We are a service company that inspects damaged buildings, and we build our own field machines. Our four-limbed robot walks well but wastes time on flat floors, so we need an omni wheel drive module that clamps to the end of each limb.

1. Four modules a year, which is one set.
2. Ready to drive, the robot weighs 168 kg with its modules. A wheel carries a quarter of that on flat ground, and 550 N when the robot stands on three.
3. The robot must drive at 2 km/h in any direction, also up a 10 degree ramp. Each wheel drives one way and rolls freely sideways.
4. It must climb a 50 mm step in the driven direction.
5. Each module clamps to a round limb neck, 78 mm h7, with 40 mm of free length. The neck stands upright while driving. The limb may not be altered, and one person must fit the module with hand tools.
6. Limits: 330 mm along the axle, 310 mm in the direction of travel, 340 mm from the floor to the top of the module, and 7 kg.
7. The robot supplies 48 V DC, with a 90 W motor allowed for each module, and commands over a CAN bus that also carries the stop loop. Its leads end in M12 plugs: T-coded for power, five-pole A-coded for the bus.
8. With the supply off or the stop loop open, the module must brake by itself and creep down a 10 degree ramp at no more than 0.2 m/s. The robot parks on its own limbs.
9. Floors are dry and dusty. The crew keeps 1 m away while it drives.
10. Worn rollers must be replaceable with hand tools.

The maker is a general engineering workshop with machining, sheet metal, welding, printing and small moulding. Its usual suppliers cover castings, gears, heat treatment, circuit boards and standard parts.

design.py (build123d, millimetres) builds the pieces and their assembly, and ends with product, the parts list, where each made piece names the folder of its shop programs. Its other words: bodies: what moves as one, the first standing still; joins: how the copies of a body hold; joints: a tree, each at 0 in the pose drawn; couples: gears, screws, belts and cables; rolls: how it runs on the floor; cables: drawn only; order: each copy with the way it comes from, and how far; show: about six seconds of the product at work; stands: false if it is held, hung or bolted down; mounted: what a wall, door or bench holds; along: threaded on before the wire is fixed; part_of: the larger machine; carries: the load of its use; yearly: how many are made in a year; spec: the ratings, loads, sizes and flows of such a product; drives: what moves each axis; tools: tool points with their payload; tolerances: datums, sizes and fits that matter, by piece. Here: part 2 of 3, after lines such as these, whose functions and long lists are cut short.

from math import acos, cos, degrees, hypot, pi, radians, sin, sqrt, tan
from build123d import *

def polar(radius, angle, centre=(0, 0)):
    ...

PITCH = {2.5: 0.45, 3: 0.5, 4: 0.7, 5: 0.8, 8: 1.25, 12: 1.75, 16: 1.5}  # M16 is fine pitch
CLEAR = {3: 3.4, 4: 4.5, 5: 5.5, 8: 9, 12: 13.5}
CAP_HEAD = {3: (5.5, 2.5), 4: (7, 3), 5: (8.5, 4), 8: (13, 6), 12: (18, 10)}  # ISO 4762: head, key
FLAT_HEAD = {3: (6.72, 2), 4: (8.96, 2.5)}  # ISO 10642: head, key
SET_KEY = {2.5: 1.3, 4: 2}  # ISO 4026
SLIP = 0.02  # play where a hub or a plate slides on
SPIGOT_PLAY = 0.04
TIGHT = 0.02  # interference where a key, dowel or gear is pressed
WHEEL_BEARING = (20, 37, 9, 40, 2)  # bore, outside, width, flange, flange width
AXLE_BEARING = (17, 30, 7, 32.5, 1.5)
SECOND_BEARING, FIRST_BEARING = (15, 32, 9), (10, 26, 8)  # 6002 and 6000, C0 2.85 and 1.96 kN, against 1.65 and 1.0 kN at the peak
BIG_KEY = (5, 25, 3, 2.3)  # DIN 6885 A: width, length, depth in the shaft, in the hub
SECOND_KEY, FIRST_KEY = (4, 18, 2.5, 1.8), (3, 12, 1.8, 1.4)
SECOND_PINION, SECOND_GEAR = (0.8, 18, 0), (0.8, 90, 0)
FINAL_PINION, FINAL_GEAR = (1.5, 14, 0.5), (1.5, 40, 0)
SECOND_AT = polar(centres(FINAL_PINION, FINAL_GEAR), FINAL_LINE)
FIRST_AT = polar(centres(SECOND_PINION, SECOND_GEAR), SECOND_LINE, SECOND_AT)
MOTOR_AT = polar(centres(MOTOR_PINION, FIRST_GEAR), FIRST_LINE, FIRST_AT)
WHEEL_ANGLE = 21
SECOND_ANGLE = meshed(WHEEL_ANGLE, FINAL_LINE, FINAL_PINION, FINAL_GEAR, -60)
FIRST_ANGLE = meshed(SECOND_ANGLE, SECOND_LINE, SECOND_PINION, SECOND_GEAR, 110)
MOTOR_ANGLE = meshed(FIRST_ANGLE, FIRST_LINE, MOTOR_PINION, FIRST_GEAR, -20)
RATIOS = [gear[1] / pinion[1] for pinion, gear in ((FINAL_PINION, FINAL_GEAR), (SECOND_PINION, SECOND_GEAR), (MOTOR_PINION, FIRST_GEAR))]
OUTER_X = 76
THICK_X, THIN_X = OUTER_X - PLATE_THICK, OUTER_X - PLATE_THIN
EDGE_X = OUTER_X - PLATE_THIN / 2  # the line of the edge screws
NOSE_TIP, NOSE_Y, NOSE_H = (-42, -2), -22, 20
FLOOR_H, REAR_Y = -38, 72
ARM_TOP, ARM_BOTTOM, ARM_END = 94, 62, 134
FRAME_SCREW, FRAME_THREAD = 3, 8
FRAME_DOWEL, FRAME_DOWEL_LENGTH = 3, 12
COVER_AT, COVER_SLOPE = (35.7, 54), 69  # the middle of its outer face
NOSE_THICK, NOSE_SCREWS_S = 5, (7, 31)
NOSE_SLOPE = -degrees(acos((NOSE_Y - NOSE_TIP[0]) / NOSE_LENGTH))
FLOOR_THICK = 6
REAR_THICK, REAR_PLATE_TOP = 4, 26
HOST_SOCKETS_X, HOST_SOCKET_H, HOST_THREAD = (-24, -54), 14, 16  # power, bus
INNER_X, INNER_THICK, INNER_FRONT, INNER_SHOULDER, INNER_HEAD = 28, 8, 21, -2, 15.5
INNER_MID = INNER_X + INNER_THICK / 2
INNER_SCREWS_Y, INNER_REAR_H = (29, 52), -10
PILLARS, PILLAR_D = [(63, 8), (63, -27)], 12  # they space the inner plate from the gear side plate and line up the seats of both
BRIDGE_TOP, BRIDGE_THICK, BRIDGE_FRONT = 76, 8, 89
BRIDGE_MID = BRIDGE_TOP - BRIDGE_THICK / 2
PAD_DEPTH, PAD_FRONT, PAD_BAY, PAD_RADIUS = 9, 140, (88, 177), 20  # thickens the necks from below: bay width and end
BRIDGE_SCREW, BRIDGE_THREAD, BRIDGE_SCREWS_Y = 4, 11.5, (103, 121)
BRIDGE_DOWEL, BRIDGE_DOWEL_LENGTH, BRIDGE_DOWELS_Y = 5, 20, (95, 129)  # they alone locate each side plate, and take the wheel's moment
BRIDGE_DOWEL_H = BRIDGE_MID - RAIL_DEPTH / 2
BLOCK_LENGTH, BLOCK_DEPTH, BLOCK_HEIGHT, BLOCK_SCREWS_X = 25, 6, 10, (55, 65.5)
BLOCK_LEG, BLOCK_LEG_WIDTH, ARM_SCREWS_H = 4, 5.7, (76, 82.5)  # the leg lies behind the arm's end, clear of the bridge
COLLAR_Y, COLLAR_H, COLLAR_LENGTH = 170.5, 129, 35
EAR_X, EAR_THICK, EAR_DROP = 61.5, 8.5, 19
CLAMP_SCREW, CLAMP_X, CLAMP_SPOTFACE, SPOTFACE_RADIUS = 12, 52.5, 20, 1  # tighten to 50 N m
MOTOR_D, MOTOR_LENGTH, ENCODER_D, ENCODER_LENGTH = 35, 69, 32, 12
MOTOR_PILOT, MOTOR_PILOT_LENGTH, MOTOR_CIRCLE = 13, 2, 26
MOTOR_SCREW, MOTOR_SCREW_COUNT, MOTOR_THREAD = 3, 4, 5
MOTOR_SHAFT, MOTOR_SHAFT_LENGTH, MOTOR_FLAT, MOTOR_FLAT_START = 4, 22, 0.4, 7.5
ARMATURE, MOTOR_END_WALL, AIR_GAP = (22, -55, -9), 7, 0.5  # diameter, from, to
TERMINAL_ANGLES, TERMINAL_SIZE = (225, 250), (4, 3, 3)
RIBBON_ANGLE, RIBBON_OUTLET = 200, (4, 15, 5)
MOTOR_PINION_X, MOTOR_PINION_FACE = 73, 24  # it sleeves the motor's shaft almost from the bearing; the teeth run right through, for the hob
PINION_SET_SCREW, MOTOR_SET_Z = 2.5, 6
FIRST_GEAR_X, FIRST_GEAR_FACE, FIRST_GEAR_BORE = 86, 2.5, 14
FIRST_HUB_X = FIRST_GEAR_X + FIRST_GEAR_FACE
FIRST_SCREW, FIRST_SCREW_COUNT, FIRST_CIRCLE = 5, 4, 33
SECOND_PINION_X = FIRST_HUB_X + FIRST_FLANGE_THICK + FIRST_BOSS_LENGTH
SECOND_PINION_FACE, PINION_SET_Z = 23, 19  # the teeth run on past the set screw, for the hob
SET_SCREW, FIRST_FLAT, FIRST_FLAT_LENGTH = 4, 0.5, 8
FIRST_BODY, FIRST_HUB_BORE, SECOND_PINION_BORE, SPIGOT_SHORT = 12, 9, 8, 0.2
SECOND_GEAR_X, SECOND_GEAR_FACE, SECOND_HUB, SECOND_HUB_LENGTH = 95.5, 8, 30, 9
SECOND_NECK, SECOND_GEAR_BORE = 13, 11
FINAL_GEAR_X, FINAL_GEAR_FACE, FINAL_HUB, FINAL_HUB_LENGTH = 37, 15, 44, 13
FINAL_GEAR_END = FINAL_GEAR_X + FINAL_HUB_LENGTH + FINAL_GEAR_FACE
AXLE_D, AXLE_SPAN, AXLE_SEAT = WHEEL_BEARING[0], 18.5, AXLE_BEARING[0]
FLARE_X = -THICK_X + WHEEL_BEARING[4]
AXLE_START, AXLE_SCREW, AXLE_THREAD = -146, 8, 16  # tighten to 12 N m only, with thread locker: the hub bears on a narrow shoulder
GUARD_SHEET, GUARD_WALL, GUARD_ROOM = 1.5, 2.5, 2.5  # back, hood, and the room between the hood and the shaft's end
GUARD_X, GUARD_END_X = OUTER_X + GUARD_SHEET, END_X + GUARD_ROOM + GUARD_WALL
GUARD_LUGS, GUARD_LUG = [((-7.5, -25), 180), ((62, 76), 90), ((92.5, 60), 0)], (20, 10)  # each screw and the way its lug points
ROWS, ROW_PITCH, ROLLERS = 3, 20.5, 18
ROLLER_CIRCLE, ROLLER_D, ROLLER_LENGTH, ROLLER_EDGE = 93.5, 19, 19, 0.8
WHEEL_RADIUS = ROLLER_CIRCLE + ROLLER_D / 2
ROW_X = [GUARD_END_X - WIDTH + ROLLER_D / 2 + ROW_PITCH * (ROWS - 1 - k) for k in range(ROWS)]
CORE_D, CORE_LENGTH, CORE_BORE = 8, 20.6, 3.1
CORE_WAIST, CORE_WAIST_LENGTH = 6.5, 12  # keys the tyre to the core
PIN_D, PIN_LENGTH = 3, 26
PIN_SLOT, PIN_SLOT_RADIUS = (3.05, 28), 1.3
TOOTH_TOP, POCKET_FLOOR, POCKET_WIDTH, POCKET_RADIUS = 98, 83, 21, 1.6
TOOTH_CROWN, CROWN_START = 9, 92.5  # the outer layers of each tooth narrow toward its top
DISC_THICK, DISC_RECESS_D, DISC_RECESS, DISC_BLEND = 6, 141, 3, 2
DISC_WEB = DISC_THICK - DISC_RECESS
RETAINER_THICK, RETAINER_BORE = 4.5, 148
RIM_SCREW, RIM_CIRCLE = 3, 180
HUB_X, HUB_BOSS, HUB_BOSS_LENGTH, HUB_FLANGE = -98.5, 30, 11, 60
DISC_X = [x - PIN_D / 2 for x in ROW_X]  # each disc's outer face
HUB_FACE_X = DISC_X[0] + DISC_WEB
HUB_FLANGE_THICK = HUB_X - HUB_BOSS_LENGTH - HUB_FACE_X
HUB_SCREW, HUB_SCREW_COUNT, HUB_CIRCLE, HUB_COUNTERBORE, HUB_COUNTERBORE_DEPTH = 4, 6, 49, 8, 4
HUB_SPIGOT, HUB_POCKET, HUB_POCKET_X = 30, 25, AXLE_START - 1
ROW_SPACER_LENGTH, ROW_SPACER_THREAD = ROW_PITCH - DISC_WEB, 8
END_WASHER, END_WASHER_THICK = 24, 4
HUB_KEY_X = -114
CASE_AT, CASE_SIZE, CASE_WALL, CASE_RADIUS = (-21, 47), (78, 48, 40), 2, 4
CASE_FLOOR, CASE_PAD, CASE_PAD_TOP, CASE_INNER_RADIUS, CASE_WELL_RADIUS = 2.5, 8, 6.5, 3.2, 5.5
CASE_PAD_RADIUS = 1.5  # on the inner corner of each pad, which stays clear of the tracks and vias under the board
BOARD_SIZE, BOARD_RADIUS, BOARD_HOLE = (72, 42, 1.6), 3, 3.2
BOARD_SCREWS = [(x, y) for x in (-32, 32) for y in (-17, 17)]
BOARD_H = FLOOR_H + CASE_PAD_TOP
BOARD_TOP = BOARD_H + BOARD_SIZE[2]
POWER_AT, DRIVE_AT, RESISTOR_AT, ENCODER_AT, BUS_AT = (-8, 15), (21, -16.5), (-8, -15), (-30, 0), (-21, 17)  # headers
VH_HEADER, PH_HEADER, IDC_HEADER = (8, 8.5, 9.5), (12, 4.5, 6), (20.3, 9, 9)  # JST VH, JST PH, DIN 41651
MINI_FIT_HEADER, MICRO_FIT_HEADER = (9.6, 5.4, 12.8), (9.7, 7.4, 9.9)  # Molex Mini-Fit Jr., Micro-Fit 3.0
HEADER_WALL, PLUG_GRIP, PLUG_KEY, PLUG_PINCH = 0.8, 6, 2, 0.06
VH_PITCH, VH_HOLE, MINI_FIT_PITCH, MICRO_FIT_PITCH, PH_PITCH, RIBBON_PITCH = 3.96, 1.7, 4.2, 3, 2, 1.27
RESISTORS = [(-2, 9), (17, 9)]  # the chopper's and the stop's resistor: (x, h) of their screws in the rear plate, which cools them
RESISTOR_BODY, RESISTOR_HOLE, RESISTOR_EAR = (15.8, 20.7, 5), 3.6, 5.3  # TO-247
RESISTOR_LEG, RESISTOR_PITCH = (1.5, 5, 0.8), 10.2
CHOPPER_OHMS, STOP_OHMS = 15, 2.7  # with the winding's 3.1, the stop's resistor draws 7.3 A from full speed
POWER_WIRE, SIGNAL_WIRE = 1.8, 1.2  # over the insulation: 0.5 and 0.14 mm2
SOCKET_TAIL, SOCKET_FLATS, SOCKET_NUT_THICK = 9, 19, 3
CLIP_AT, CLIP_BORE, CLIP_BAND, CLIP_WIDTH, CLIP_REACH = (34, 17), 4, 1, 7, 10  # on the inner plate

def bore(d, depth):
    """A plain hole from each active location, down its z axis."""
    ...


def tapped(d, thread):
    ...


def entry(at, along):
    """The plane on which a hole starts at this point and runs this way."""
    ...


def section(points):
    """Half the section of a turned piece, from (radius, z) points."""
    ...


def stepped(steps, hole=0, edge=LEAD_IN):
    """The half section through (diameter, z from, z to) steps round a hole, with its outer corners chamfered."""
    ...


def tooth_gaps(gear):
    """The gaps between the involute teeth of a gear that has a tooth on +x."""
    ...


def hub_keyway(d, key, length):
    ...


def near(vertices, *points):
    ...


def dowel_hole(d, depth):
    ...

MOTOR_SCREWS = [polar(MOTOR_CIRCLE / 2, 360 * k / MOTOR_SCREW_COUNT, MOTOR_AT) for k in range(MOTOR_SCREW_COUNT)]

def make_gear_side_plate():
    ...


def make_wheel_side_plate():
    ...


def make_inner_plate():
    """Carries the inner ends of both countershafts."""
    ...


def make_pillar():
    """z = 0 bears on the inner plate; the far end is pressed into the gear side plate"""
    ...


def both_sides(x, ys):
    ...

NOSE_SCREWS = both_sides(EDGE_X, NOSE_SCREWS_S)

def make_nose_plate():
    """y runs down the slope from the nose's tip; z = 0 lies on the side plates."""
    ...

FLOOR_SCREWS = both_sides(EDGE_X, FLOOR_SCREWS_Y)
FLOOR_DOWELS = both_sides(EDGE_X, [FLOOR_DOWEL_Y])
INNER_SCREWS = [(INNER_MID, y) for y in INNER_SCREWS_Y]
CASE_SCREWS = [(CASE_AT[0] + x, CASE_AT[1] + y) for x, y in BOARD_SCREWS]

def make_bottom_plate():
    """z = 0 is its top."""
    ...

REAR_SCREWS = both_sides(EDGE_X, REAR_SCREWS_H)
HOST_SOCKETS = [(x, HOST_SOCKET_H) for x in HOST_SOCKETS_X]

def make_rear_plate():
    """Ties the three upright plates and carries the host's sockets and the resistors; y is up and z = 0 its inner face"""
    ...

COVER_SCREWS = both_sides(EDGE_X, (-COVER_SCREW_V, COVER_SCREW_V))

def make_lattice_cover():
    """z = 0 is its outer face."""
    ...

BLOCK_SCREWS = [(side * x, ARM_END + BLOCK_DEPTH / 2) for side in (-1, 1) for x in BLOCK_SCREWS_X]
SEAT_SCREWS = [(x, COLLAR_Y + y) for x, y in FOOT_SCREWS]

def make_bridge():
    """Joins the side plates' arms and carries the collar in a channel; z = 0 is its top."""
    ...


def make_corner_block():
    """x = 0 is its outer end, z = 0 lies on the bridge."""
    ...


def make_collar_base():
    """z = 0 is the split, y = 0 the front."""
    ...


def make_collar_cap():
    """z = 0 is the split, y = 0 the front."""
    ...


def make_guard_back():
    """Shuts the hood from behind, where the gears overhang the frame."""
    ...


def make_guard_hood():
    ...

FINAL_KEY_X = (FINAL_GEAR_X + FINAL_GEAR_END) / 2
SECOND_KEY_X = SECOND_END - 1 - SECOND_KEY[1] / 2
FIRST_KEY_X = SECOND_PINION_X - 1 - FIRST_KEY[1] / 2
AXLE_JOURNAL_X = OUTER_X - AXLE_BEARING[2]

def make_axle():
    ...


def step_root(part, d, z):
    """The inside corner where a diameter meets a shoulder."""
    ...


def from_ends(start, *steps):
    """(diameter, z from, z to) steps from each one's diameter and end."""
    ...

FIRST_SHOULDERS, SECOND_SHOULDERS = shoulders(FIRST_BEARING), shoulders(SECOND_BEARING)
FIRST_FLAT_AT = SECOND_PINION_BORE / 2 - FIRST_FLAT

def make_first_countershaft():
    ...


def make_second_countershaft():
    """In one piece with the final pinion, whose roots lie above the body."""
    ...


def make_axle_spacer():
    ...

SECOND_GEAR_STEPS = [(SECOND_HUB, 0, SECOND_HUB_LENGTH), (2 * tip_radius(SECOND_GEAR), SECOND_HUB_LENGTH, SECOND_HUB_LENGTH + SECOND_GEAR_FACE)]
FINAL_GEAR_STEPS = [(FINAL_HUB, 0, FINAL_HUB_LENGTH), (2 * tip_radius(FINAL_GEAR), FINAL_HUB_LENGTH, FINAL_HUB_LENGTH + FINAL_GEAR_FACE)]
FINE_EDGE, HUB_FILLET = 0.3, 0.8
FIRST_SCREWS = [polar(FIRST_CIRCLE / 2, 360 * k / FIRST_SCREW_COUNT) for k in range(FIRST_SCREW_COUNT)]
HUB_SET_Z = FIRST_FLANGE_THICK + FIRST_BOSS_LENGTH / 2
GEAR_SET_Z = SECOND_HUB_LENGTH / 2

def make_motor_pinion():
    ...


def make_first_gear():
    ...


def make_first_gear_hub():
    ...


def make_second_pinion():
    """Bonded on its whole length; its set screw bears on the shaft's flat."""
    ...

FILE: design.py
def make_second_gear():
    """Pressed up to its shoulder, so that the key does not work at each reversal."""
    with BuildPart() as gear:
        revolve(stepped(SECOND_GEAR_STEPS, SECOND_GEAR_BORE), Axis.Z)
        fillet(step_root(gear, SECOND_HUB, SECOND_HUB_LENGTH), HUB_FILLET)
        extrude(Plane.XY.offset(SECOND_HUB_LENGTH) * tooth_gaps(SECOND_GEAR), SECOND_GEAR_FACE, dir=(0, 0, 1), mode=Mode.SUBTRACT)
        hub_keyway(SECOND_GEAR_BORE, SECOND_KEY, SECOND_HUB_LENGTH + SECOND_GEAR_FACE)
        with Locations(entry((-SECOND_HUB / 2, 0, GEAR_SET_Z), (1, 0, 0))):
            bore(SET_SCREW, SECOND_HUB / 2)
    return gear.part


def make_final_gear():
    with BuildPart() as gear:
        revolve(stepped(FINAL_GEAR_STEPS, AXLE_SEAT, FINE_EDGE), Axis.Z)
        fillet(step_root(gear, FINAL_HUB, FINAL_HUB_LENGTH), HUB_FILLET)
        extrude(Plane.XY.offset(FINAL_HUB_LENGTH) * tooth_gaps(FINAL_GEAR), FINAL_GEAR_FACE, dir=(0, 0, 1), mode=Mode.SUBTRACT)
        hub_keyway(AXLE_SEAT, BIG_KEY, FINAL_HUB_LENGTH + FINAL_GEAR_FACE)
    return gear.part


# ---- Wheel: z runs toward the frame, and +x points at a roller
HUB_STEPS = [(HUB_SPIGOT - SPIGOT_PLAY, DISC_X[-1] - HUB_FACE_X, 0), (HUB_FLANGE, 0, HUB_FLANGE_THICK), (HUB_BOSS, HUB_FLANGE_THICK, HUB_X - HUB_FACE_X)]
INNER_BOLTS = [polar(HUB_CIRCLE / 2, 360 * k / HUB_SCREW_COUNT) for k in range(HUB_SCREW_COUNT)]
OUTER_BOLTS = [polar(HUB_CIRCLE / 2, 360 * (k + 0.5) / HUB_SCREW_COUNT) for k in range(HUB_SCREW_COUNT)]
RIM_SCREWS = [polar(RIM_CIRCLE / 2, 360 * (k + 0.5) / ROLLERS) for k in range(ROLLERS)]
ROW_SPACER_STEPS = [(HUB_FLANGE, 0, ROW_SPACER_LENGTH)]
END_WASHER_STEPS = [(END_WASHER, 0, END_WASHER_THICK)]


def make_wheel_hub():
    """z = 0 is the flange's face toward the discs."""
    outer_end, inner_end = HUB_STEPS[0][1], HUB_STEPS[-1][2]
    with BuildPart() as hub:
        revolve(stepped(HUB_STEPS, AXLE_SEAT), Axis.Z)
        with Locations(entry((0, 0, outer_end), (0, 0, 1))):
            dowel_hole(HUB_POCKET, HUB_POCKET_X - DISC_X[-1])
        with Locations((0, 0, outer_end)):
            hub_keyway(AXLE_SEAT, BIG_KEY, inner_end - outer_end)
        with Locations(*[(x, y, HUB_FLANGE_THICK) for x, y in INNER_BOLTS]):
            bore(HUB_COUNTERBORE, HUB_COUNTERBORE_DEPTH)
            bore(CLEAR[HUB_SCREW], HUB_FLANGE_THICK)
        with Locations(*[(x, y, HUB_FLANGE_THICK) for x, y in OUTER_BOLTS]):
            bore(HUB_SCREW, HUB_FLANGE_THICK)
    return hub.part


def toothed_rim(crown):
    """A disc with a pocket for each roller; with crown, the teeth between them narrow to that width."""
    half = POCKET_WIDTH / 2
    side = [(POCKET_FLOOR, half), (WHEEL_RADIUS, half)]
    if crown:
        corner = polar(TOOTH_TOP, 180 / ROLLERS - degrees(crown / 2 / TOOTH_TOP))
        side = [side[0], (CROWN_START, half), corner, (WHEEL_RADIUS, corner[1])]
    with BuildSketch() as pocket:
        Polygon(*[(x, -y) for x, y in side], *side[::-1], align=None)
        fillet(pocket.vertices().group_by(Axis.X)[0], POCKET_RADIUS)
    with BuildSketch() as rim:
        Circle(TOOTH_TOP)
        with PolarLocations(0, ROLLERS):
            add(pocket.sketch, mode=Mode.SUBTRACT)
    return rim.sketch


def make_wheel_disc():
    """z = 0 is the face with the slots for the roller pins."""
    with BuildPart() as disc:
        extrude(toothed_rim(0), PIN_D)
        extrude(toothed_rim(TOOTH_CROWN), DISC_THICK)
        with BuildSketch():
            with PolarLocations(ROLLER_CIRCLE, ROLLERS):
                RectangleRounded(*PIN_SLOT, PIN_SLOT_RADIUS)
        extrude(amount=PIN_D, mode=Mode.SUBTRACT)
        with Locations((0, 0, DISC_THICK)):
            bore(DISC_RECESS_D, DISC_RECESS)
            with Locations(*RIM_SCREWS):
                bore(CLEAR[RIM_SCREW], DISC_THICK)
        fillet(step_root(disc, DISC_RECESS_D, DISC_WEB), DISC_BLEND)
        with Locations((0, 0, DISC_WEB)):
            dowel_hole(HUB_SPIGOT, DISC_WEB)
            with Locations(*INNER_BOLTS, *OUTER_BOLTS):
                bore(CLEAR[HUB_SCREW], DISC_WEB)
    return disc.part


def make_roller_retainer():
    """Shuts the pins into their slots; z = 0 lies on the disc."""
    with BuildPart() as ring:
        extrude(toothed_rim(TOOTH_CROWN), -RETAINER_THICK)
        bore(RETAINER_BORE, RETAINER_THICK)
        with Locations(*RIM_SCREWS):
            bore(RIM_SCREW, RETAINER_THICK)
    return ring.part


def make_row_spacer():
    with BuildPart() as spacer:
        revolve(stepped(ROW_SPACER_STEPS, HUB_SPIGOT), Axis.Z)
        with Locations(*[(x, y, ROW_SPACER_LENGTH) for x, y in INNER_BOLTS]):
            tapped(HUB_SCREW, ROW_SPACER_THREAD)
        with Locations(*[(x, y, ROW_SPACER_LENGTH) for x, y in OUTER_BOLTS]):
            bore(CLEAR[HUB_SCREW], ROW_SPACER_LENGTH)
    return spacer.part


def make_end_washer():
    with BuildPart() as washer:
        revolve(stepped(END_WASHER_STEPS, CLEAR[AXLE_SCREW]), Axis.Z)
    return washer.part


def make_roller_core():
    with BuildPart() as core:
        Cylinder(CORE_D / 2, CORE_LENGTH)
        Cylinder(CORE_BORE / 2, CORE_LENGTH, mode=Mode.SUBTRACT)
        chamfer(core.edges().filter_by(GeomType.CIRCLE), FINE_EDGE)
        with BuildSketch(Plane.XZ):
            with Locations((CORE_WAIST / 2, 0)):
                Rectangle(CORE_D, CORE_WAIST_LENGTH, align=(Align.MIN, Align.CENTER))
        revolve(axis=Axis.Z, mode=Mode.SUBTRACT)
    return core.part


def make_roller_tyre():
    """Crowned to the wheel's own radius."""
    half, waist = ROLLER_LENGTH / 2, CORE_WAIST_LENGTH / 2
    end = sqrt(WHEEL_RADIUS**2 - half**2) - ROLLER_CIRCLE
    with BuildPart() as tyre:
        with BuildSketch(Plane.XZ) as profile:
            with BuildLine():
                ThreePointArc((end, -half), (ROLLER_D / 2, 0), (end, half))
                Polyline((end, half), (CORE_D / 2, half), (CORE_D / 2, waist), (CORE_WAIST / 2, waist), (CORE_WAIST / 2, -waist), (CORE_D / 2, -waist), (CORE_D / 2, -half), (end, -half))
            make_face()
            fillet(near(profile.vertices(), (end, half), (end, -half)), ROLLER_EDGE)
        revolve(axis=Axis.Z)
    return tyre.part


# ---- Electronics
def make_driver_case():
    length, width, height = CASE_SIZE
    room = (length - 2 * CASE_WALL, width - 2 * CASE_WALL)
    with BuildPart() as case:
        with BuildSketch():
            RectangleRounded(length, width, CASE_RADIUS)
        extrude(amount=height)
        with BuildSketch(Plane.XY.offset(CASE_PAD_TOP)):
            RectangleRounded(*room, CASE_INNER_RADIUS)
        extrude(amount=height, mode=Mode.SUBTRACT)
        with BuildSketch(Plane.XY.offset(CASE_FLOOR)) as well:  # room for the leads between the corner pads
            RectangleRounded(room[0] - 1, room[1] - 2 * CASE_PAD, CASE_WELL_RADIUS)
            RectangleRounded(room[0] - 2 * CASE_PAD, room[1] - 1, CASE_WELL_RADIUS)
            fillet(near(well.vertices(), *both_sides(room[0] / 2 - CASE_PAD, (CASE_PAD - room[1] / 2, room[1] / 2 - CASE_PAD))), CASE_PAD_RADIUS)
        extrude(amount=CASE_PAD_TOP, mode=Mode.SUBTRACT)
        with Locations(*[(x, y, CASE_PAD_TOP) for x, y in BOARD_SCREWS]):
            bore(CLEAR[FRAME_SCREW], CASE_PAD_TOP)
    return case.part


def make_driver_board():
    with BuildPart() as board:
        with BuildSketch():
            RectangleRounded(*BOARD_SIZE[:2], BOARD_RADIUS)
            with Locations(*BOARD_SCREWS):
                Circle(BOARD_HOLE / 2, mode=Mode.SUBTRACT)
            with Locations(POWER_AT), GridLocations(VH_PITCH, 0, 2, 1):
                Circle(VH_HOLE / 2, mode=Mode.SUBTRACT)
        extrude(amount=BOARD_SIZE[2])
    return board.part


# ---- Bought parts
UP = (Align.CENTER, Align.CENTER, Align.MIN)


def make_plug(header):
    """Fills the header's shroud and stands out of it as a grip; a rib keys it."""
    length, width, height = header
    with BuildPart() as plug:
        with Locations((0, 0, HEADER_WALL)):
            Box(length - 2 * HEADER_WALL, width - 2 * HEADER_WALL, height, align=UP)
        with Locations((0, 0, height)):
            Box(length, width, PLUG_GRIP, align=UP)
        with Locations((0, -width / 2, height)):
            Box(PLUG_KEY, HEADER_WALL, height / 2, align=(Align.CENTER, Align.MIN, Align.MAX))
    return plug.part


def make_header(header):
    plug = make_plug((header[0] - PLUG_PINCH, *header[1:]))
    with BuildPart() as shroud:
        Box(*header, align=UP)
        add(plug, mode=Mode.SUBTRACT)
    return shroud.part


def make_host_socket(pins):
    """M12 x 1 panel socket to IEC 61076-2; z = 0 bears on the panel."""
    with BuildPart() as socket:
        revolve(stepped([(HOST_THREAD, -SOCKET_TAIL, 0), (12, 0, 15)]), Axis.Z)
        with BuildSketch():
            RegularPolygon(SOCKET_FLATS / 2, 6, major_radius=False)
        extrude(amount=4)
        with Locations((0, 0, 15)):
            bore(8.4, 9)
        with Locations((0, 0, 6)), PolarLocations(2.5, 4, start_angle=45):
            Cylinder(0.5 if pins == 5 else 0.75, 7, align=UP)
        with Locations((0, 4, 6)):
            Box(1.2, 1.4, 8, align=UP)
        if pins == 5:
            with Locations((0, 0, 6)):
                Cylinder(0.5, 7, align=UP)
    return socket.part


def make_socket_nut():
    with BuildPart() as nut:
        with BuildSketch():
            RegularPolygon(SOCKET_FLATS / 2, 6, major_radius=False)
            Circle(HOST_THREAD / 2, mode=Mode.SUBTRACT)
        extrude(amount=SOCKET_NUT_THICK)
    return nut.part


CLIP_LOOP = CLIP_BORE / 2 + CLIP_BAND


def make_lead_clip():
    """A P-clip; z = 0 lies on the plate, and the leads run along y."""
    with BuildPart() as clip:
        with BuildSketch(Plane.XZ):
            with Locations((-CLIP_WIDTH / 2, 0)):
                Rectangle(CLIP_REACH + CLIP_WIDTH / 2, 2 * CLIP_BAND, align=(Align.MIN, Align.MIN))
            with Locations((CLIP_REACH, CLIP_LOOP)):
                Circle(CLIP_LOOP)
                Circle(CLIP_BORE / 2, mode=Mode.SUBTRACT)
        extrude(amount=CLIP_WIDTH / 2, both=True)
        with Locations((0, 0, 2 * CLIP_BAND)):
            bore(CLEAR[FRAME_SCREW], 2 * CLIP_BAND)
    return clip.part


def make_resistor():
    """z = 0 lies on the plate, the screw is at the origin and the legs point along y."""
    with BuildPart() as resistor:
        with Locations((0, -RESISTOR_EAR)):
            Box(*RESISTOR_BODY, align=(Align.CENTER, Align.MIN, Align.MIN))
        with Locations((0, RESISTOR_BODY[1] - RESISTOR_EAR, RESISTOR_BODY[2] / 2)), GridLocations(RESISTOR_PITCH, 0, 2, 1):
            Box(*RESISTOR_LEG, align=(Align.CENTER, Align.MIN, Align.CENTER))
        with Locations((0, 0, RESISTOR_BODY[2])):
            bore(RESISTOR_HOLE, RESISTOR_BODY[2])
    return resistor.part


def make_motor():
    """z = 0 is the mounting face."""
    with BuildPart() as can:
        revolve(stepped([(MOTOR_D, -MOTOR_LENGTH, 0), (MOTOR_PILOT - SLIP, 0, MOTOR_PILOT_LENGTH)]), Axis.Z)
        with Locations((0, 0, MOTOR_PILOT_LENGTH)):
            bore(MOTOR_SHAFT + 0.04, MOTOR_LENGTH + MOTOR_PILOT_LENGTH)
        with Locations((0, 0, -MOTOR_END_WALL)):
            bore(ARMATURE[0] + 2 * AIR_GAP, MOTOR_LENGTH - 2 * MOTOR_END_WALL)
        with PolarLocations(MOTOR_CIRCLE / 2, MOTOR_SCREW_COUNT):
            bore(MOTOR_SCREW, MOTOR_THREAD)
        with Locations(*[Location((*polar(MOTOR_D / 2, angle), TERMINAL_SIZE[2] - MOTOR_LENGTH), angle) for angle in TERMINAL_ANGLES]):
            Box(*TERMINAL_SIZE)
    return can.part


def make_motor_shaft():
    """With its armature."""
    with BuildPart() as shaft:
        revolve(stepped([(MOTOR_SHAFT - 0.01, -MOTOR_LENGTH, ARMATURE[1]), ARMATURE, (MOTOR_SHAFT - 0.01, ARMATURE[2], MOTOR_SHAFT_LENGTH)]), Axis.Z)
        with Locations((MOTOR_SHAFT / 2 - MOTOR_FLAT, 0, MOTOR_FLAT_START)):
            Box(MOTOR_SHAFT, MOTOR_SHAFT, MOTOR_SHAFT_LENGTH, align=(Align.MIN, Align.CENTER, Align.MIN), mode=Mode.SUBTRACT)
    return shaft.part


def make_encoder():
    with BuildPart() as cap:
        revolve(stepped([(ENCODER_D, -ENCODER_LENGTH, 0)], edge=0.8), Axis.Z)
        with Locations(Location((*polar(ENCODER_D / 2 - 1, RIBBON_ANGLE), -ENCODER_LENGTH / 2), RIBBON_ANGLE)):
            Box(*RIBBON_OUTLET)
    return cap.part


def ring_split(bearing):
    return bearing[0] + 0.34 * (bearing[1] - bearing[0])


def make_inner_ring(bearing):
    with BuildPart() as ring:
        revolve(stepped([(ring_split(bearing), 0, bearing[2])], bearing[0], FINE_EDGE), Axis.Z)
    return ring.part


def make_outer_ring(bearing):
    """With its balls and shields; a flange is at z = 0."""
    d, outside, width, *flange = bearing
    with BuildPart() as ring:
        revolve(stepped(from_ends(0, *([flange] if flange else []), (outside, width)), edge=FINE_EDGE), Axis.Z)
        Cylinder(ring_split(bearing) / 2 + 0.02, width, align=UP, mode=Mode.SUBTRACT)
        with Locations((0, 0, 0), (0, 0, width)):
            Cylinder((outside - 0.2 * (outside - d)) / 2, 2 * FINE_EDGE, mode=Mode.SUBTRACT)
    return ring.part


def hexagon(across, z):
    with BuildSketch(Plane.XY.offset(z)) as socket:
        RegularPolygon(across / 2, 6, major_radius=False)
    return socket.sketch


def make_cap_screw(d, length):
    head, key = CAP_HEAD[d]
    with BuildPart() as screw:
        revolve(section([(0, -length), (0.4 * d, -length), (d / 2, 0.1 * d - length), (d / 2, 0), (head / 2, 0), (head / 2, 0.9 * d), (head / 2 - 0.1 * d, d), (0, d)]), Axis.Z)
        extrude(hexagon(key, d), -0.55 * d, mode=Mode.SUBTRACT)
    return screw.part


def make_flat_screw(d, length):
    head, key = FLAT_HEAD[d]
    with BuildPart() as screw:
        revolve(section([(0, -length), (0.4 * d, -length), (d / 2, 0.1 * d - length), (d / 2, (d - head) / 2), (head / 2, 0), (0, 0)]), Axis.Z)
        extrude(hexagon(key, 0), -0.44 * d, mode=Mode.SUBTRACT)
    return screw.part


def make_set_screw(d, length):
    with BuildPart() as screw:
        revolve(section([(0, -length), (0.38 * d, -length), (d / 2, 0.12 * d - length), (d / 2, 0), (0, 0)]), Axis.Z)
        extrude(hexagon(SET_KEY[d], 0), -0.39 * length, mode=Mode.SUBTRACT)
    return screw.part


def make_pin(d, length):
    with BuildPart() as pin:
        revolve(stepped([(d, 0, length)], edge=d / 10), Axis.Z)
    return pin.part


def make_key(key):
    """Its underside is at x = 0."""
    with BuildPart() as bar:
        with BuildSketch(Plane.YZ):
            SlotOverall(key[1], key[0], rotation=90)
        extrude(amount=key[0])
    return bar.part


# ---- Places in the product
def point(x, y, h):
    return [x, y, h + WHEEL_RADIUS]


def frame(x=0, y=0, h=0, tilt=0, turn=0):
    return Location(point(x, y, h), (tilt, 0, turn))


def axial(x, at=(0, 0), angle=0, way=1):
    """On a line along the axle through at: z points along x (way -1: against it), and x stands at angle from +y."""
    return Plane(point(x, *at), x_dir=(0, *polar(1, angle)), z_dir=(way, 0, 0)).location


def into(at, along):
    """A screw that bears at this point of the frame and runs this way."""
    return entry(point(*at), along).location


def radial(place, radius, z, side=1):
    """A set screw whose top lies at this radius of a hub."""
    return place * entry((side * radius, 0, z), (-side, 0, 0)).location


def on_board(at, turn=0):
    return frame(CASE_AT[0] + at[0], CASE_AT[1] + at[1], BOARD_TOP, turn=turn)


ROLLER_ANGLES = [WHEEL_ANGLE + 360 * k / ROLLERS for k in range(ROLLERS)]
ROLLER_AXES = [(point(x, *polar(ROLLER_CIRCLE, angle)), [0, *polar(1, angle + 90)]) for x in ROW_X for angle in ROLLER_ANGLES]

if __name__ == "__main__":
    wheel_at = lambda x: axial(x, angle=WHEEL_ANGLE)
    second_at = lambda x: axial(x, SECOND_AT, SECOND_ANGLE)
    first_at = lambda x: axial(x, FIRST_AT, FIRST_ANGLE)
    motor_at = lambda x: axial(x, MOTOR_AT, MOTOR_ANGLE)
    nose_at, cover_at, rear_at = frame(0, *NOSE_TIP, NOSE_SLOPE), frame(0, *COVER_AT, COVER_SLOPE), frame(0, REAR_Y, 0, 90)
    flipped = Rot(180, 0, 0)
    roller_places = [Plane(at, z_dir=axis).location for at, axis in ROLLER_AXES]
    wheel_bearing_at, axle_bearing_at = axial(FLARE_X, way=-1), axial(AXLE_JOURNAL_X)
    second_bearings = [axial(SECOND_SHOULDERS[1], SECOND_AT), axial(SECOND_SHOULDERS[0], SECOND_AT, way=-1)]
    first_bearings = [axial(FIRST_SHOULDERS[1], FIRST_AT), axial(FIRST_SHOULDERS[0], FIRST_AT, way=-1)]
    seated = lambda d, key: Pos(d / 2 - key[2]) * make_key(key)

    block, disc, retainer, row_spacer = make_corner_block(), make_wheel_disc(), make_roller_retainer(), make_row_spacer()
    core, tyre, roller_pin = make_roller_core(), make_roller_tyre(), make_pin(PIN_D, PIN_LENGTH)
    m3x8, m3x10, m3x12, m3x14, m3x16 = (make_cap_screw(3, length) for length in (8, 10, 12, 14, 16))
    m4x12, m4x14, m4x50 = (make_cap_screw(4, length) for length in (12, 14, 50))
    m5x10, m5x20, m12x25 = make_cap_screw(5, 10), make_cap_screw(5, 20), make_cap_screw(12, 25)
    motor_screw, bridge_screw = make_flat_screw(3, 10), make_flat_screw(4, 16)
    frame_dowel, bridge_dowel = make_pin(FRAME_DOWEL, FRAME_DOWEL_LENGTH), make_pin(BRIDGE_DOWEL, BRIDGE_DOWEL_LENGTH)
    pillar, resistor, big_key, m4_set_screw = make_pillar(), make_resistor(), seated(AXLE_SEAT, BIG_KEY), make_set_screw(SET_SCREW, 4)

    assembly = Compound(children=[
        frame() * make_gear_side_plate(),  # Gear side plate-1
        frame() * make_wheel_side_plate(),  # Wheel side plate-1
        frame() * make_inner_plate(),  # Inner plate-1
        *[axial(INNER_X + INNER_THICK, at) * pillar for at in PILLARS],  # Pillar
        *[axial(INNER_X, at, way=-1) * m4x12 for at in PILLARS],  # Pillar screw
        nose_at * make_nose_plate(),  # Nose plate-1
        frame(h=FLOOR_H) * make_bottom_plate(),  # Bottom plate-1
        rear_at * make_rear_plate(),  # Rear plate-1
        cover_at * make_lattice_cover(),  # Lattice cover-1
        frame(h=BRIDGE_TOP) * make_bridge(),  # Bridge-1
        *[frame(side * OUTER_X, ARM_END + BLOCK_DEPTH / 2, BRIDGE_TOP, turn=90 - 90 * side) * block for side in (-1, 1)],  # Corner block
        frame(0, COLLAR_Y, COLLAR_H) * make_collar_base(),  # Collar base-1
        frame(0, COLLAR_Y, COLLAR_H) * make_collar_cap(),  # Collar cap-1
        *[frame(x, y, COLLAR_H + EAR_THICK) * m12x25 for x, y in both_sides(CLAMP_X, [COLLAR_Y + COLLAR_LENGTH / 2])],  # Clamp screw
        *[frame(x, y, BRIDGE_TOP - BRIDGE_THICK - PAD_DEPTH, 180) * m5x20 for x, y in SEAT_SCREWS],  # Foot screw
        *[into((x, y, BRIDGE_MID), (-x, 0, 0)) * bridge_screw for x, y in both_sides(OUTER_X, BRIDGE_SCREWS_Y)],  # Bridge screw
        *[into((x, y, BRIDGE_DOWEL_H), (x, 0, 0)) * bridge_dowel for x, y in both_sides(OUTER_X, BRIDGE_DOWELS_Y)],  # Bridge dowel
        *[frame(x, y, BRIDGE_TOP + BLOCK_HEIGHT) * m3x16 for x, y in BLOCK_SCREWS],  # Block screw
        *[into((x, ARM_END + BLOCK_DEPTH, h), (0, -1, 0)) * m3x12 for x, h in both_sides(EDGE_X, ARM_SCREWS_H)],  # Arm screw
        *[cover_at * Pos(x, y) * m3x10 for x, y in COVER_SCREWS],  # Cover screw
        *[nose_at * Pos(x, y, -NOSE_THICK) * flipped * m3x12 for x, y in NOSE_SCREWS],  # Nose screw
        *[frame(x, y, FLOOR_H - FLOOR_THICK, 180) * m3x12 for x, y in FLOOR_SCREWS],  # Bottom screw
        *[frame(x, y, FLOOR_H - FLOOR_THICK) * frame_dowel for x, y in FLOOR_DOWELS],  # Bottom dowel
        *[frame(x, y, FLOOR_H - FLOOR_THICK, 180) * m4x14 for x, y in INNER_SCREWS],  # Inner plate screw
        *[rear_at * Pos(x, y, -REAR_THICK) * flipped * m3x10 for x, y in REAR_SCREWS],  # Rear screw
        rear_at * Pos(INNER_MID, INNER_REAR_H, -REAR_THICK) * flipped * m4x12,  # Stay screw-1
        frame() * make_guard_back(),  # Guard back-1
        frame() * make_guard_hood(),  # Guard hood-1
        *[into((GUARD_X + GUARD_WALL, *at), (-1, 0, 0)) * m3x8 for at, _ in GUARD_LUGS],  # Guard screw

        axial(THIN_X, MOTOR_AT) * make_motor(),  # Motor-1
        axial(THIN_X - MOTOR_LENGTH, MOTOR_AT) * make_encoder(),  # Encoder-1
        motor_at(THIN_X) * make_motor_shaft(),  # Motor shaft-1
        *[axial(OUTER_X, at) * motor_screw for at in MOTOR_SCREWS],  # Motor screw
        motor_at(MOTOR_PINION_X) * make_motor_pinion(),  # Motor pinion-1
        radial(motor_at(MOTOR_PINION_X), MOTOR_SHAFT / 2 - MOTOR_FLAT + 3, MOTOR_SET_Z) * make_set_screw(PINION_SET_SCREW, 3),  # Motor set screw-1

        first_at(0) * make_first_countershaft(),  # First countershaft-1
        first_at(FIRST_GEAR_X) * make_first_gear(),  # First gear-1
        first_at(FIRST_HUB_X) * make_first_gear_hub(),  # First gear hub-1
        *[first_at(FIRST_GEAR_X) * Pos(x, y) * flipped * m5x10 for x, y in FIRST_SCREWS],  # First gear screw
        first_at(FIRST_KEY_X) * seated(FIRST_HUB_BORE, FIRST_KEY),  # Hub key-1
        radial(first_at(FIRST_HUB_X), FIRST_HUB_BORE / 2 - FIRST_KEY[2] + FIRST_KEY[0] + 4, HUB_SET_Z) * m4_set_screw,  # Hub set screw-1
        first_at(SECOND_PINION_X) * make_second_pinion(),  # Second pinion-1
        radial(first_at(SECOND_PINION_X), FIRST_FLAT_AT + 4, PINION_SET_Z) * m4_set_screw,  # Pinion set screw-1
        *[place * make_outer_ring(FIRST_BEARING) for place in first_bearings],  # First bearing outer
        *[place * make_inner_ring(FIRST_BEARING) for place in first_bearings],  # First bearing inner

        second_at(0) * make_second_countershaft(),  # Second countershaft-1
        second_at(SECOND_GEAR_X) * make_second_gear(),  # Second gear-1
        radial(second_at(SECOND_GEAR_X), (SECOND_GEAR_BORE + TIGHT) / 2 + 8, GEAR_SET_Z, -1) * make_set_screw(SET_SCREW, 8),  # Gear set screw-1
        second_at(SECOND_KEY_X) * seated(SECOND_GEAR_BORE, SECOND_KEY),  # Countershaft key-1
        *[place * make_outer_ring(SECOND_BEARING) for place in second_bearings],  # Second bearing outer
        *[place * make_inner_ring(SECOND_BEARING) for place in second_bearings],  # Second bearing inner

        wheel_at(0) * make_axle(),  # Axle-1
        wheel_at(FINAL_GEAR_X) * make_final_gear(),  # Final gear-1
        wheel_at(FINAL_GEAR_END) * make_axle_spacer(),  # Axle spacer-1
        *[wheel_at(x) * big_key for x in (FINAL_KEY_X, HUB_KEY_X)],  # Axle key
        axle_bearing_at * make_outer_ring(AXLE_BEARING),  # Axle bearing outer-1
        axle_bearing_at * make_inner_ring(AXLE_BEARING),  # Axle bearing inner-1
        wheel_bearing_at * make_outer_ring(WHEEL_BEARING),  # Wheel bearing outer-1
        wheel_bearing_at * make_inner_ring(WHEEL_BEARING),  # Wheel bearing inner-1

        wheel_at(HUB_FACE_X) * make_wheel_hub(),  # Wheel hub-1
        *[wheel_at(x) * disc for x in DISC_X],  # Wheel disc
        *[wheel_at(x) * retainer for x in DISC_X],  # Roller retainer
        *[wheel_at(x + DISC_WEB) * row_spacer for x in DISC_X[1:]],  # Row spacer
        *[wheel_at(HUB_FACE_X + HUB_FLANGE_THICK - HUB_COUNTERBORE_DEPTH) * Pos(x, y) * m4x12 for x, y in INNER_BOLTS],  # Flange screw
        *[wheel_at(DISC_X[-1]) * Pos(x, y) * flipped * m4x50 for x, y in OUTER_BOLTS],  # Tie screw
        *[wheel_at(row + DISC_THICK) * Pos(x, y) * m3x10 for row in DISC_X for x, y in RIM_SCREWS],  # Rim screw
        wheel_at(HUB_POCKET_X - END_WASHER_THICK) * make_end_washer(),  # End washer-1
        wheel_at(HUB_POCKET_X - END_WASHER_THICK) * flipped * make_cap_screw(AXLE_SCREW, 16),  # Axle screw-1
        *[place * Pos(0, 0, -PIN_LENGTH / 2) * roller_pin for place in roller_places],  # Roller pin
        *[place * core for place in roller_places],  # Roller core
        *[place * tyre for place in roller_places],  # Roller tyre

        frame(*CASE_AT, FLOOR_H) * make_driver_case(),  # Driver case-1
        frame(*CASE_AT, BOARD_H) * make_driver_board(),  # Driver board-1
        *[frame(x, y, BOARD_TOP) * m3x14 for x, y in CASE_SCREWS],  # Board screw
        on_board(POWER_AT) * make_header(VH_HEADER),  # Power header-1
        on_board(POWER_AT) * make_plug(VH_HEADER),  # Power plug-1
        on_board(DRIVE_AT) * make_header(MINI_FIT_HEADER),  # Motor header-1
        on_board(DRIVE_AT) * make_plug(MINI_FIT_HEADER),  # Motor plug-1
        on_board(RESISTOR_AT) * make_header(MICRO_FIT_HEADER),  # Resistor header-1
        on_board(RESISTOR_AT) * make_plug(MICRO_FIT_HEADER),  # Resistor plug-1
        on_board(BUS_AT) * make_header(PH_HEADER),  # Bus header-1
        on_board(BUS_AT) * make_plug(PH_HEADER),  # Bus plug-1
        on_board(ENCODER_AT, -90) * make_header(IDC_HEADER),  # Encoder header-1
        on_board(ENCODER_AT, -90) * make_plug(IDC_HEADER),  # Encoder plug-1
        rear_at * Pos(*HOST_SOCKETS[0], -REAR_THICK) * flipped * make_host_socket(4),  # Power socket-1
        rear_at * Pos(*HOST_SOCKETS[1], -REAR_THICK) * flipped * make_host_socket(5),  # Bus socket-1

        *[rear_at * Pos(x, y) * make_socket_nut() for x, y in HOST_SOCKETS],  # Socket nut
        rear_at * Pos(*RESISTORS[0]) * resistor,  # Chopper resistor-1
        rear_at * Pos(*RESISTORS[1]) * resistor,  # Stop resistor-1
        *[rear_at * Pos(x, y, RESISTOR_BODY[2]) * m3x10 for x, y in RESISTORS],  # Resistor screw
        axial(INNER_X, CLIP_AT, way=-1) * make_lead_clip(),  # Lead clip-1
        axial(INNER_X - 2 * CLIP_BAND, CLIP_AT, way=-1) * make_cap_screw(FRAME_SCREW, 8),  # Clip screw-1
    ])


# ---- The product
def copies(name, count, first=1):
    return [f"{name}-{k}" for k in range(first, first + count)]


def made(name, material, finish, **more):
    return {name: {"folder": name.lower().replace(" ", "_"), "material": material, "finish": finish, **more}}


def screws(standard, *names, finish="blackened steel"):
    return {name: {"bought": standard, "finish": finish} for name in names}


def hardened_pin(d, length):
    return {"bought": f"hardened dowel pin ISO 8734 {d} x {length}", "material": "bearing steel 100Cr6", "finish": "steel", "grams": round(0.00785 * pi * d**2 / 4 * length, 1)}


def parallel_key(key):
    return {"bought": f"parallel key DIN 6885 A {key[0]} x {key[0]} x {key[1]}", "material": PLAIN_STEEL, "finish": "steel", "grams": round(0.00785 * key[0] ** 2 * (key[1] - 0.2 * key[0]), 1)}


def bearing_rings(name, number, bearing, grams):
    unit = f"{'flanged ball bearing F' if bearing[3:] else 'ball bearing '}{number}ZZ {bearing[0]} x {bearing[1]} x {bearing[2]}"
    return {f"{name} bearing {ring}": {"bought": unit, "material": "bearing steel 100Cr6", "finish": "steel", "grams": round(grams * share, 1)} for ring, share in (("outer", 0.7), ("inner", 0.3))}


def press_seats(band, *seats):
    """The band in which each (diameter, z) of a round piece is held."""
    return {"features": [{"at": [-d / 2, 0, z], "size": band} for d, z in seats]}


def put(names, way=None, travel=30):
    names = [names] if isinstance(names, str) else names
    return {"put": names, "from": list(way), "travel": travel} if way else {"put": names}


def rings(name, k=1):
    return [f"{name} bearing outer-{k}", f"{name} bearing inner-{k}"]


def group(name, *steps):
    return {"group": name, "steps": list(steps)}


def hinge(name, moves, at, axis=(1, 0, 0), on="frame"):
    return {"name": name, "type": "hinge", "on": on, "moves": moves, "at": list(at), "axis": list(axis)}


AL, AL_STRONG, SHAFT_STEEL, GEAR_STEEL = "aluminium 6061-T6", "aluminium 7075-T6", "stainless steel 420", "case-hardening steel 16MnCr5"
PLAIN_STEEL, STAINLESS, BRASS, RUBBER = "steel C45", "stainless steel 303", "brass C360", "rubber NR"
MOTOR_UNIT = "brushed DC motor 35 x 69, 48 V 90 W, with 512-line encoder"
ROLLER_COUNT = ROWS * ROLLERS
PLUGS = ("Power", "Motor", "Resistor", "Bus", "Encoder")
TOTAL_RATIO = RATIOS[0] * RATIOS[1] * RATIOS[2]
INWARD, OUTWARD, ABOVE, BELOW, FORWARD, BEHIND = (-1, 0, 0), (1, 0, 0), (0, 0, 1), (0, 0, -1), (0, -1, 0), (0, 1, 0)
toward = lambda angle: (0, *polar(1, angle))


def roller_row(row):
    """The steps that fill one disc with rollers and shut it."""
    numbers = range(row * ROLLERS + 1, (row + 1) * ROLLERS + 1)
    steps = [put(f"Wheel disc-{row + 1}")]
    for n in numbers:  # each tyre comes from the mould on its core and is not pushed on
        steps += [group(f"roller {n}", put(f"Roller core-{n}"), put(f"Roller tyre-{n}", ROLLER_AXES[n - 1][1]), put(f"Roller pin-{n}", ROLLER_AXES[n - 1][1])), put(f"@roller {n}", INWARD, 20)]
    return group(f"row {row + 1}", *steps, put(f"Roller retainer-{row + 1}", INWARD), put(copies("Rim screw", ROLLERS, numbers[0]), OUTWARD, 15))


def leads(d, colours, *stations):
    """Wires side by side through (place, way, step from wire to wire) stations."""
    def through(k):
        return [["frame", [round(v, 2) for v in Vector(point(*at)) + Vector(step) * (k - (len(colours) - 1) / 2)], list(way)] for at, way, step in stations]
    return [{"d": d, "finish": f"{colour} plastic", "through": through(k)} for k, colour in enumerate(colours)]


def plug_top(at, header):
    return CASE_AT[0] + at[0], CASE_AT[1] + at[1], BOARD_TOP + header[2] + PLUG_GRIP


def socket_tail(k):
    return HOST_SOCKETS_X[k], REAR_Y + REAR_THICK - SOCKET_TAIL, HOST_SOCKET_H


def motor_lead(colour, angle, side):
    """From a brush terminal through a service loop in front of the motor, wide of the first countershaft's end, through the clip and down to the board."""
    terminal = (THIN_X - MOTOR_LENGTH + TERMINAL_SIZE[2], *polar(MOTOR_D / 2 + TERMINAL_SIZE[0] / 2, angle, MOTOR_AT))
    x, y, h = plug_top(DRIVE_AT, MINI_FIT_HEADER)
    clip = (INNER_X - CLIP_LOOP + side * POWER_WIRE / 2, CLIP_AT[0] + CLIP_REACH)
    route = [(terminal, toward(angle)), ((4, 52.5 + side, 40 - 5 * side), FORWARD), ((3 - side, 44 - side, 48.5 - 3 * side), ABOVE), ((3 - side, 48, 59), (0, 0.3, 1)),
             ((11, 50.5, 67 + side), OUTWARD), ((19 + side, 48, 59), (0, -0.3, -1)), ((20 + side, 41 - side, FIRST_AT[1]), BELOW),
             *[((*clip, CLIP_AT[1] + way * CLIP_WIDTH / 2), BELOW) for way in (1, -1)],
             ((17 + side, 42.5 - side, 5), (-1, -0.7, -0.2)), ((x + side * MINI_FIT_PITCH / 2, y, h), BELOW)]
    return leads(POWER_WIRE, [colour], *[(at, way, (0, 0, 0)) for at, way in route])


def resistor_leads(k, colour):
    """From the legs of one resistor, forward over the board and down into one column of their plug."""
    x, h = RESISTORS[k]
    legs = (x, REAR_Y - (RESISTOR_BODY[2] + RESISTOR_LEG[2]) / 2, h - RESISTOR_EAR + RESISTOR_BODY[1] + RESISTOR_LEG[1] / 2)
    px, py, top = plug_top(RESISTOR_AT, MICRO_FIT_HEADER)
    return leads(POWER_WIRE, [colour] * 2, (legs, FORWARD, (RESISTOR_PITCH, 0, 0)), ((x - 2 - 4 * k, 57, 17), (-0.5, -1, -1), (3, -1, 0)),
                 ((-16 + 4 * k, 42 - 5 * k, 6), (-1, -0.7, -0.4), (1.3, -1.7, 0)), ((px + (k - 0.5) * MICRO_FIT_PITCH, py, top), BELOW, (0, -MICRO_FIT_PITCH, 0)))


# The slack of each lead lies in a loop under the cover
SUPPLY_LEADS = leads(POWER_WIRE, ["red", "black"], (socket_tail(0), FORWARD, (VH_PITCH, 0, 0)), ((-19, 53, 8), (0, -1, -0.5), (2, 0, 0)), ((-27, 43, 2), (-1, 0, -0.3), (0, -2, 0)),
                     ((-36, 52, -2), (0.1, 1, -0.2), (-2, 0.2, 0)), (plug_top(POWER_AT, VH_HEADER), BELOW, (-VH_PITCH, 0, 0)))
BUS_LEADS = leads(SIGNAL_WIRE, ["green", "black", "blue", "white", "red"], (socket_tail(1), FORWARD, (0, 0, 1.3)), ((-43, 58, 18), (1, -0.1, 0.4), (-0.4, 0, 1.3)), ((0, 50, 28), (1, -0.2, 0), (0, 0, 1.3)),
                  ((12, 42, 26), FORWARD, (0, 0, 1.3)), ((2, 35, 21), (-1, 0, -0.2), (-0.3, 0, 1.3)), ((-16, 40, 16), (-1, 0.5, -0.3), (-0.4, 0, 1.3)),
                  ((-38, 55, 7), (-0.5, 1, -0.5), (-1, 0, 1)), (plug_top(BUS_AT, PH_HEADER), BELOW, (-PH_PITCH, 0, 0)))
RIBBON_OUT = (THIN_X - MOTOR_LENGTH - ENCODER_LENGTH / 2, *polar(ENCODER_D / 2 - 1 + RIBBON_OUTLET[0] / 2, RIBBON_ANGLE, MOTOR_AT))
UPRIGHT, LEVEL = (0, *polar(RIBBON_PITCH, RIBBON_ANGLE - 90)), (0, -RIBBON_PITCH, 0)
RIBBON = leads(SIGNAL_WIRE, ["red"] + ["white"] * 9, (RIBBON_OUT, toward(RIBBON_ANGLE), UPRIGHT), ((-11, 49, 51.5), INWARD, UPRIGHT), ((-48, 47, 43), INWARD, LEVEL), ((-57, 45, 34), BELOW, LEVEL),
               ((-50, 43, 26), OUTWARD, LEVEL), ((-43, 43, 18), BELOW, LEVEL), ((-51, 46, -2), BELOW, LEVEL), (plug_top(ENCODER_AT, IDC_HEADER), BELOW, LEVEL))

product = {
    "name": "Clamp-on omni wheel drive module",
    "yearly": 4,
    "part_of": "four-limbed disaster response robot",
    "stands": False,
    "mounted": ["Collar base-1"],
    "pieces": {
        **made("Gear side plate", AL_STRONG, "aluminium"), **made("Wheel side plate", AL_STRONG, "aluminium"), **made("Inner plate", AL_STRONG, "aluminium"),
        **made("Nose plate", AL, "aluminium"), **made("Bottom plate", AL, "aluminium"), **made("Rear plate", AL, "aluminium"),
        **made("Lattice cover", AL, "aluminium"), **made("Bridge", AL_STRONG, "aluminium"), **made("Corner block", AL, "aluminium"),
        **made("Collar base", AL_STRONG, "aluminium"), **made("Collar cap", AL_STRONG, "aluminium"),
        **made("Axle", SHAFT_STEEL, "stainless steel"), **made("First countershaft", SHAFT_STEEL, "stainless steel"), **made("Second countershaft", GEAR_STEEL, "steel"),
        **made("Axle spacer", STAINLESS, "stainless steel"), **made("Pillar", STAINLESS, "stainless steel"),
        **made("Motor pinion", GEAR_STEEL, "steel"), **made("First gear", GEAR_STEEL, "blackened steel"), **made("First gear hub", AL_STRONG, "aluminium"),
        **made("Second pinion", GEAR_STEEL, "blackened steel"), **made("Second gear", GEAR_STEEL, "blackened steel"), **made("Final gear", GEAR_STEEL, "blackened steel"),
        **made("Wheel hub", AL_STRONG, "aluminium"), **made("Wheel disc", AL_STRONG, "aluminium"), **made("Roller retainer", AL_STRONG, "aluminium"),
        **made("Row spacer", AL, "aluminium"), **made("End washer", STAINLESS, "stainless steel"),
        **made("Roller core", BRASS, "brass"), **made("Roller tyre", RUBBER, "black rubber"),
        **made("Driver case", AL, "aluminium"), **made("Driver board", "FR4", "green plastic"),
        **made("Guard back", AL, "aluminium"), **made("Guard hood", "PA6", "black plastic"),
        **screws("ISO4762 M3x8", "Clip screw", "Guard screw"), **screws("ISO4762 M3x10", "Cover screw", "Rear screw", "Resistor screw"), **screws("ISO4762 M3x10", "Rim screw", finish="stainless steel"),
        **screws("ISO4762 M3x12", "Arm screw", "Nose screw", "Bottom screw"), **screws("ISO4762 M3x14", "Board screw"),
        **screws("ISO4762 M3x16", "Block screw"), **screws("ISO4762 M4x12", "Stay screw", "Pillar screw", "Flange screw"),
        **screws("ISO4762 M4x14", "Inner plate screw"), **screws("ISO4762 M4x50", "Tie screw", finish="stainless steel"),
        **screws("ISO4762 M5x10", "First gear screw"), **screws("ISO4762 M5x20", "Foot screw"), **screws("ISO4762 M8x16", "Axle screw"),
        **screws("ISO4762 M12x25", "Clamp screw"), **screws("ISO10642 M3x10", "Motor screw"), **screws("ISO10642 M4x16", "Bridge screw"),
        **screws("ISO4026 M2.5x3", "Motor set screw"), **screws("ISO4026 M4x4", "Pinion set screw", "Hub set screw"), **screws("ISO4026 M4x8", "Gear set screw"),
        "Roller pin": hardened_pin(PIN_D, PIN_LENGTH),
        "Bottom dowel": {"bought": f"ISO2338 {FRAME_DOWEL}x{FRAME_DOWEL_LENGTH}"},
        "Bridge dowel": hardened_pin(BRIDGE_DOWEL, BRIDGE_DOWEL_LENGTH),
        "Axle key": parallel_key(BIG_KEY), "Countershaft key": parallel_key(SECOND_KEY), "Hub key": parallel_key(FIRST_KEY),
        **bearing_rings("Wheel", 6904, WHEEL_BEARING, 40), **bearing_rings("Axle", 6903, AXLE_BEARING, 19),
        **bearing_rings("Second", 6002, SECOND_BEARING, 31), **bearing_rings("First", 6000, FIRST_BEARING, 19),
        "Motor": {"bought": MOTOR_UNIT, "material": "mild steel S235", "finish": "#b9ad8c paint", "grams": 250,
                  "threads": [{"male": False, "d": MOTOR_SCREW, "pitch": PITCH[MOTOR_SCREW], "from": [y - MOTOR_AT[0], h - MOTOR_AT[1], 0], "to": [y - MOTOR_AT[0], h - MOTOR_AT[1], -MOTOR_THREAD]} for y, h in MOTOR_SCREWS]},
        "Motor shaft": {"bought": MOTOR_UNIT, "material": SHAFT_STEEL, "finish": "steel", "grams": 90},
        "Encoder": {"bought": MOTOR_UNIT, "material": "PBT-GF30", "finish": "black plastic", "grams": 15},
        "Power header": {"bought": "JST VH 2-pole header, 10 A", "material": "PA6", "finish": "white plastic", "grams": 1},
        "Power plug": {"bought": "JST VH 2-pole plug, 10 A", "material": "PA6", "finish": "white plastic", "grams": 1},
        "Motor header": {"bought": "Molex Mini-Fit Jr. 2-pole header, 9 A", "material": "PA6", "finish": "white plastic", "grams": 1},
        "Motor plug": {"bought": "Molex Mini-Fit Jr. 2-pole plug, 9 A", "material": "PA6", "finish": "white plastic", "grams": 1},
        "Resistor header": {"bought": "Molex Micro-Fit 3.0 4-pole header, 8.5 A", "material": "PBT-GF30", "finish": "black plastic", "grams": 0.8},
        "Resistor plug": {"bought": "Molex Micro-Fit 3.0 4-pole plug, 8.5 A", "material": "PBT-GF30", "finish": "black plastic", "grams": 0.8},
        **{name: {"bought": f"thick-film power resistor TO-247, {ohms} ohm 100 W, insulated back", "material": "PPS-GF40", "finish": "black plastic", "grams": 3.5}
           for name, ohms in (("Chopper resistor", CHOPPER_OHMS), ("Stop resistor", STOP_OHMS))},
        "Bus header": {"bought": "JST PH 5-pole header", "material": "PA6", "finish": "white plastic", "grams": 0.4},
        "Bus plug": {"bought": "JST PH 5-pole plug", "material": "PA6", "finish": "white plastic", "grams": 0.4},
        "Encoder header": {"bought": "box header 2 x 5, DIN 41651", "material": "PBT-GF30", "finish": "black plastic", "grams": 1.5},
        "Encoder plug": {"bought": "ribbon plug 2 x 5, DIN 41651", "material": "PBT-GF30", "finish": "black plastic", "grams": 1.5},
        "Lead clip": {"bought": f"nylon P-clip for {CLIP_BORE} mm", "material": "PA6", "finish": "white plastic", "grams": 0.4},
        "Socket nut": {"bought": "lock nut M16 x 1.5, 19 across flats", "material": BRASS, "finish": "nickel", "grams": 3,
                       "threads": [{"male": False, "d": HOST_THREAD, "pitch": PITCH[HOST_THREAD], "from": [0, 0, 0], "to": [0, 0, SOCKET_NUT_THICK]}]},
        **{name: {"bought": kind, "material": BRASS, "finish": "nickel", "grams": 18, "threads": [{"male": True, "d": HOST_THREAD, "pitch": PITCH[HOST_THREAD], "from": [0, 0, 0], "to": [0, 0, -SOCKET_TAIL]}]}
           for name, kind in (("Power socket", "M12 T-coded panel socket with pins, 63 V 12 A"), ("Bus socket", "M12 A-coded panel socket with 5 pins, CAN"))},
    },
    "bodies": {
        "frame": ["Gear side plate-1"],
        "wheel": ["Axle-1", "Final gear-1", "Axle spacer-1", *copies("Axle key", 2), "Axle bearing inner-1", "Wheel bearing inner-1", "Wheel hub-1", "End washer-1", "Axle screw-1",
                  *copies("Wheel disc", ROWS), *copies("Roller retainer", ROWS), *copies("Row spacer", ROWS - 1), *copies("Flange screw", HUB_SCREW_COUNT),
                  *copies("Tie screw", HUB_SCREW_COUNT), *copies("Rim screw", ROLLER_COUNT), *copies("Roller pin", ROLLER_COUNT)],
        "second countershaft": ["Second countershaft-1", "Second gear-1", "Gear set screw-1", "Countershaft key-1", *copies("Second bearing inner", 2)],
        "first countershaft": ["First countershaft-1", "First gear-1", "First gear hub-1", *copies("First gear screw", FIRST_SCREW_COUNT), "Hub key-1", "Hub set screw-1", "Second pinion-1", "Pinion set screw-1", *copies("First bearing inner", 2)],
        "rotor": ["Motor shaft-1", "Motor pinion-1", "Motor set screw-1"],
        **{f"roller {n}": [f"Roller core-{n}", f"Roller tyre-{n}"] for n in range(1, ROLLER_COUNT + 1)},
    },
    "joins": [  # every screw also takes medium thread locker, which is not listed
        *[[f"{name} bearing inner-1", "Axle-1", "press"] for name in ("Axle", "Wheel")],
        *[[ring, f"{name} countershaft-1", "press"] for name in ("Second", "First") for ring in copies(f"{name} bearing inner", 2)],
        *[[key, "Axle-1", "press"] for key in copies("Axle key", 2)],
        ["Countershaft key-1", "Second countershaft-1", "press"], ["Second gear-1", "Second countershaft-1", "press"], ["Hub key-1", "First countershaft-1", "press"],
        *[[pillar, "Gear side plate-1", "press"] for pillar in copies("Pillar", len(PILLARS))],
        *[[dowel, "Bridge-1", "press"] for dowel in copies("Bridge dowel", 4)],
        ["Bottom dowel-1", "Wheel side plate-1", "press"], ["Bottom dowel-2", "Gear side plate-1", "press"],
        ["Motor pinion-1", "Motor shaft-1", "glue"], ["Second pinion-1", "First countershaft-1", "glue"],
        *[[f"Roller tyre-{n}", f"Roller core-{n}", "overmould"] for n in range(1, ROLLER_COUNT + 1)],
        *[join for kind in PLUGS for join in ([f"{kind} header-1", "Driver board-1", "solder"], [f"{kind} plug-1", f"{kind} header-1", "press"])],
    ],
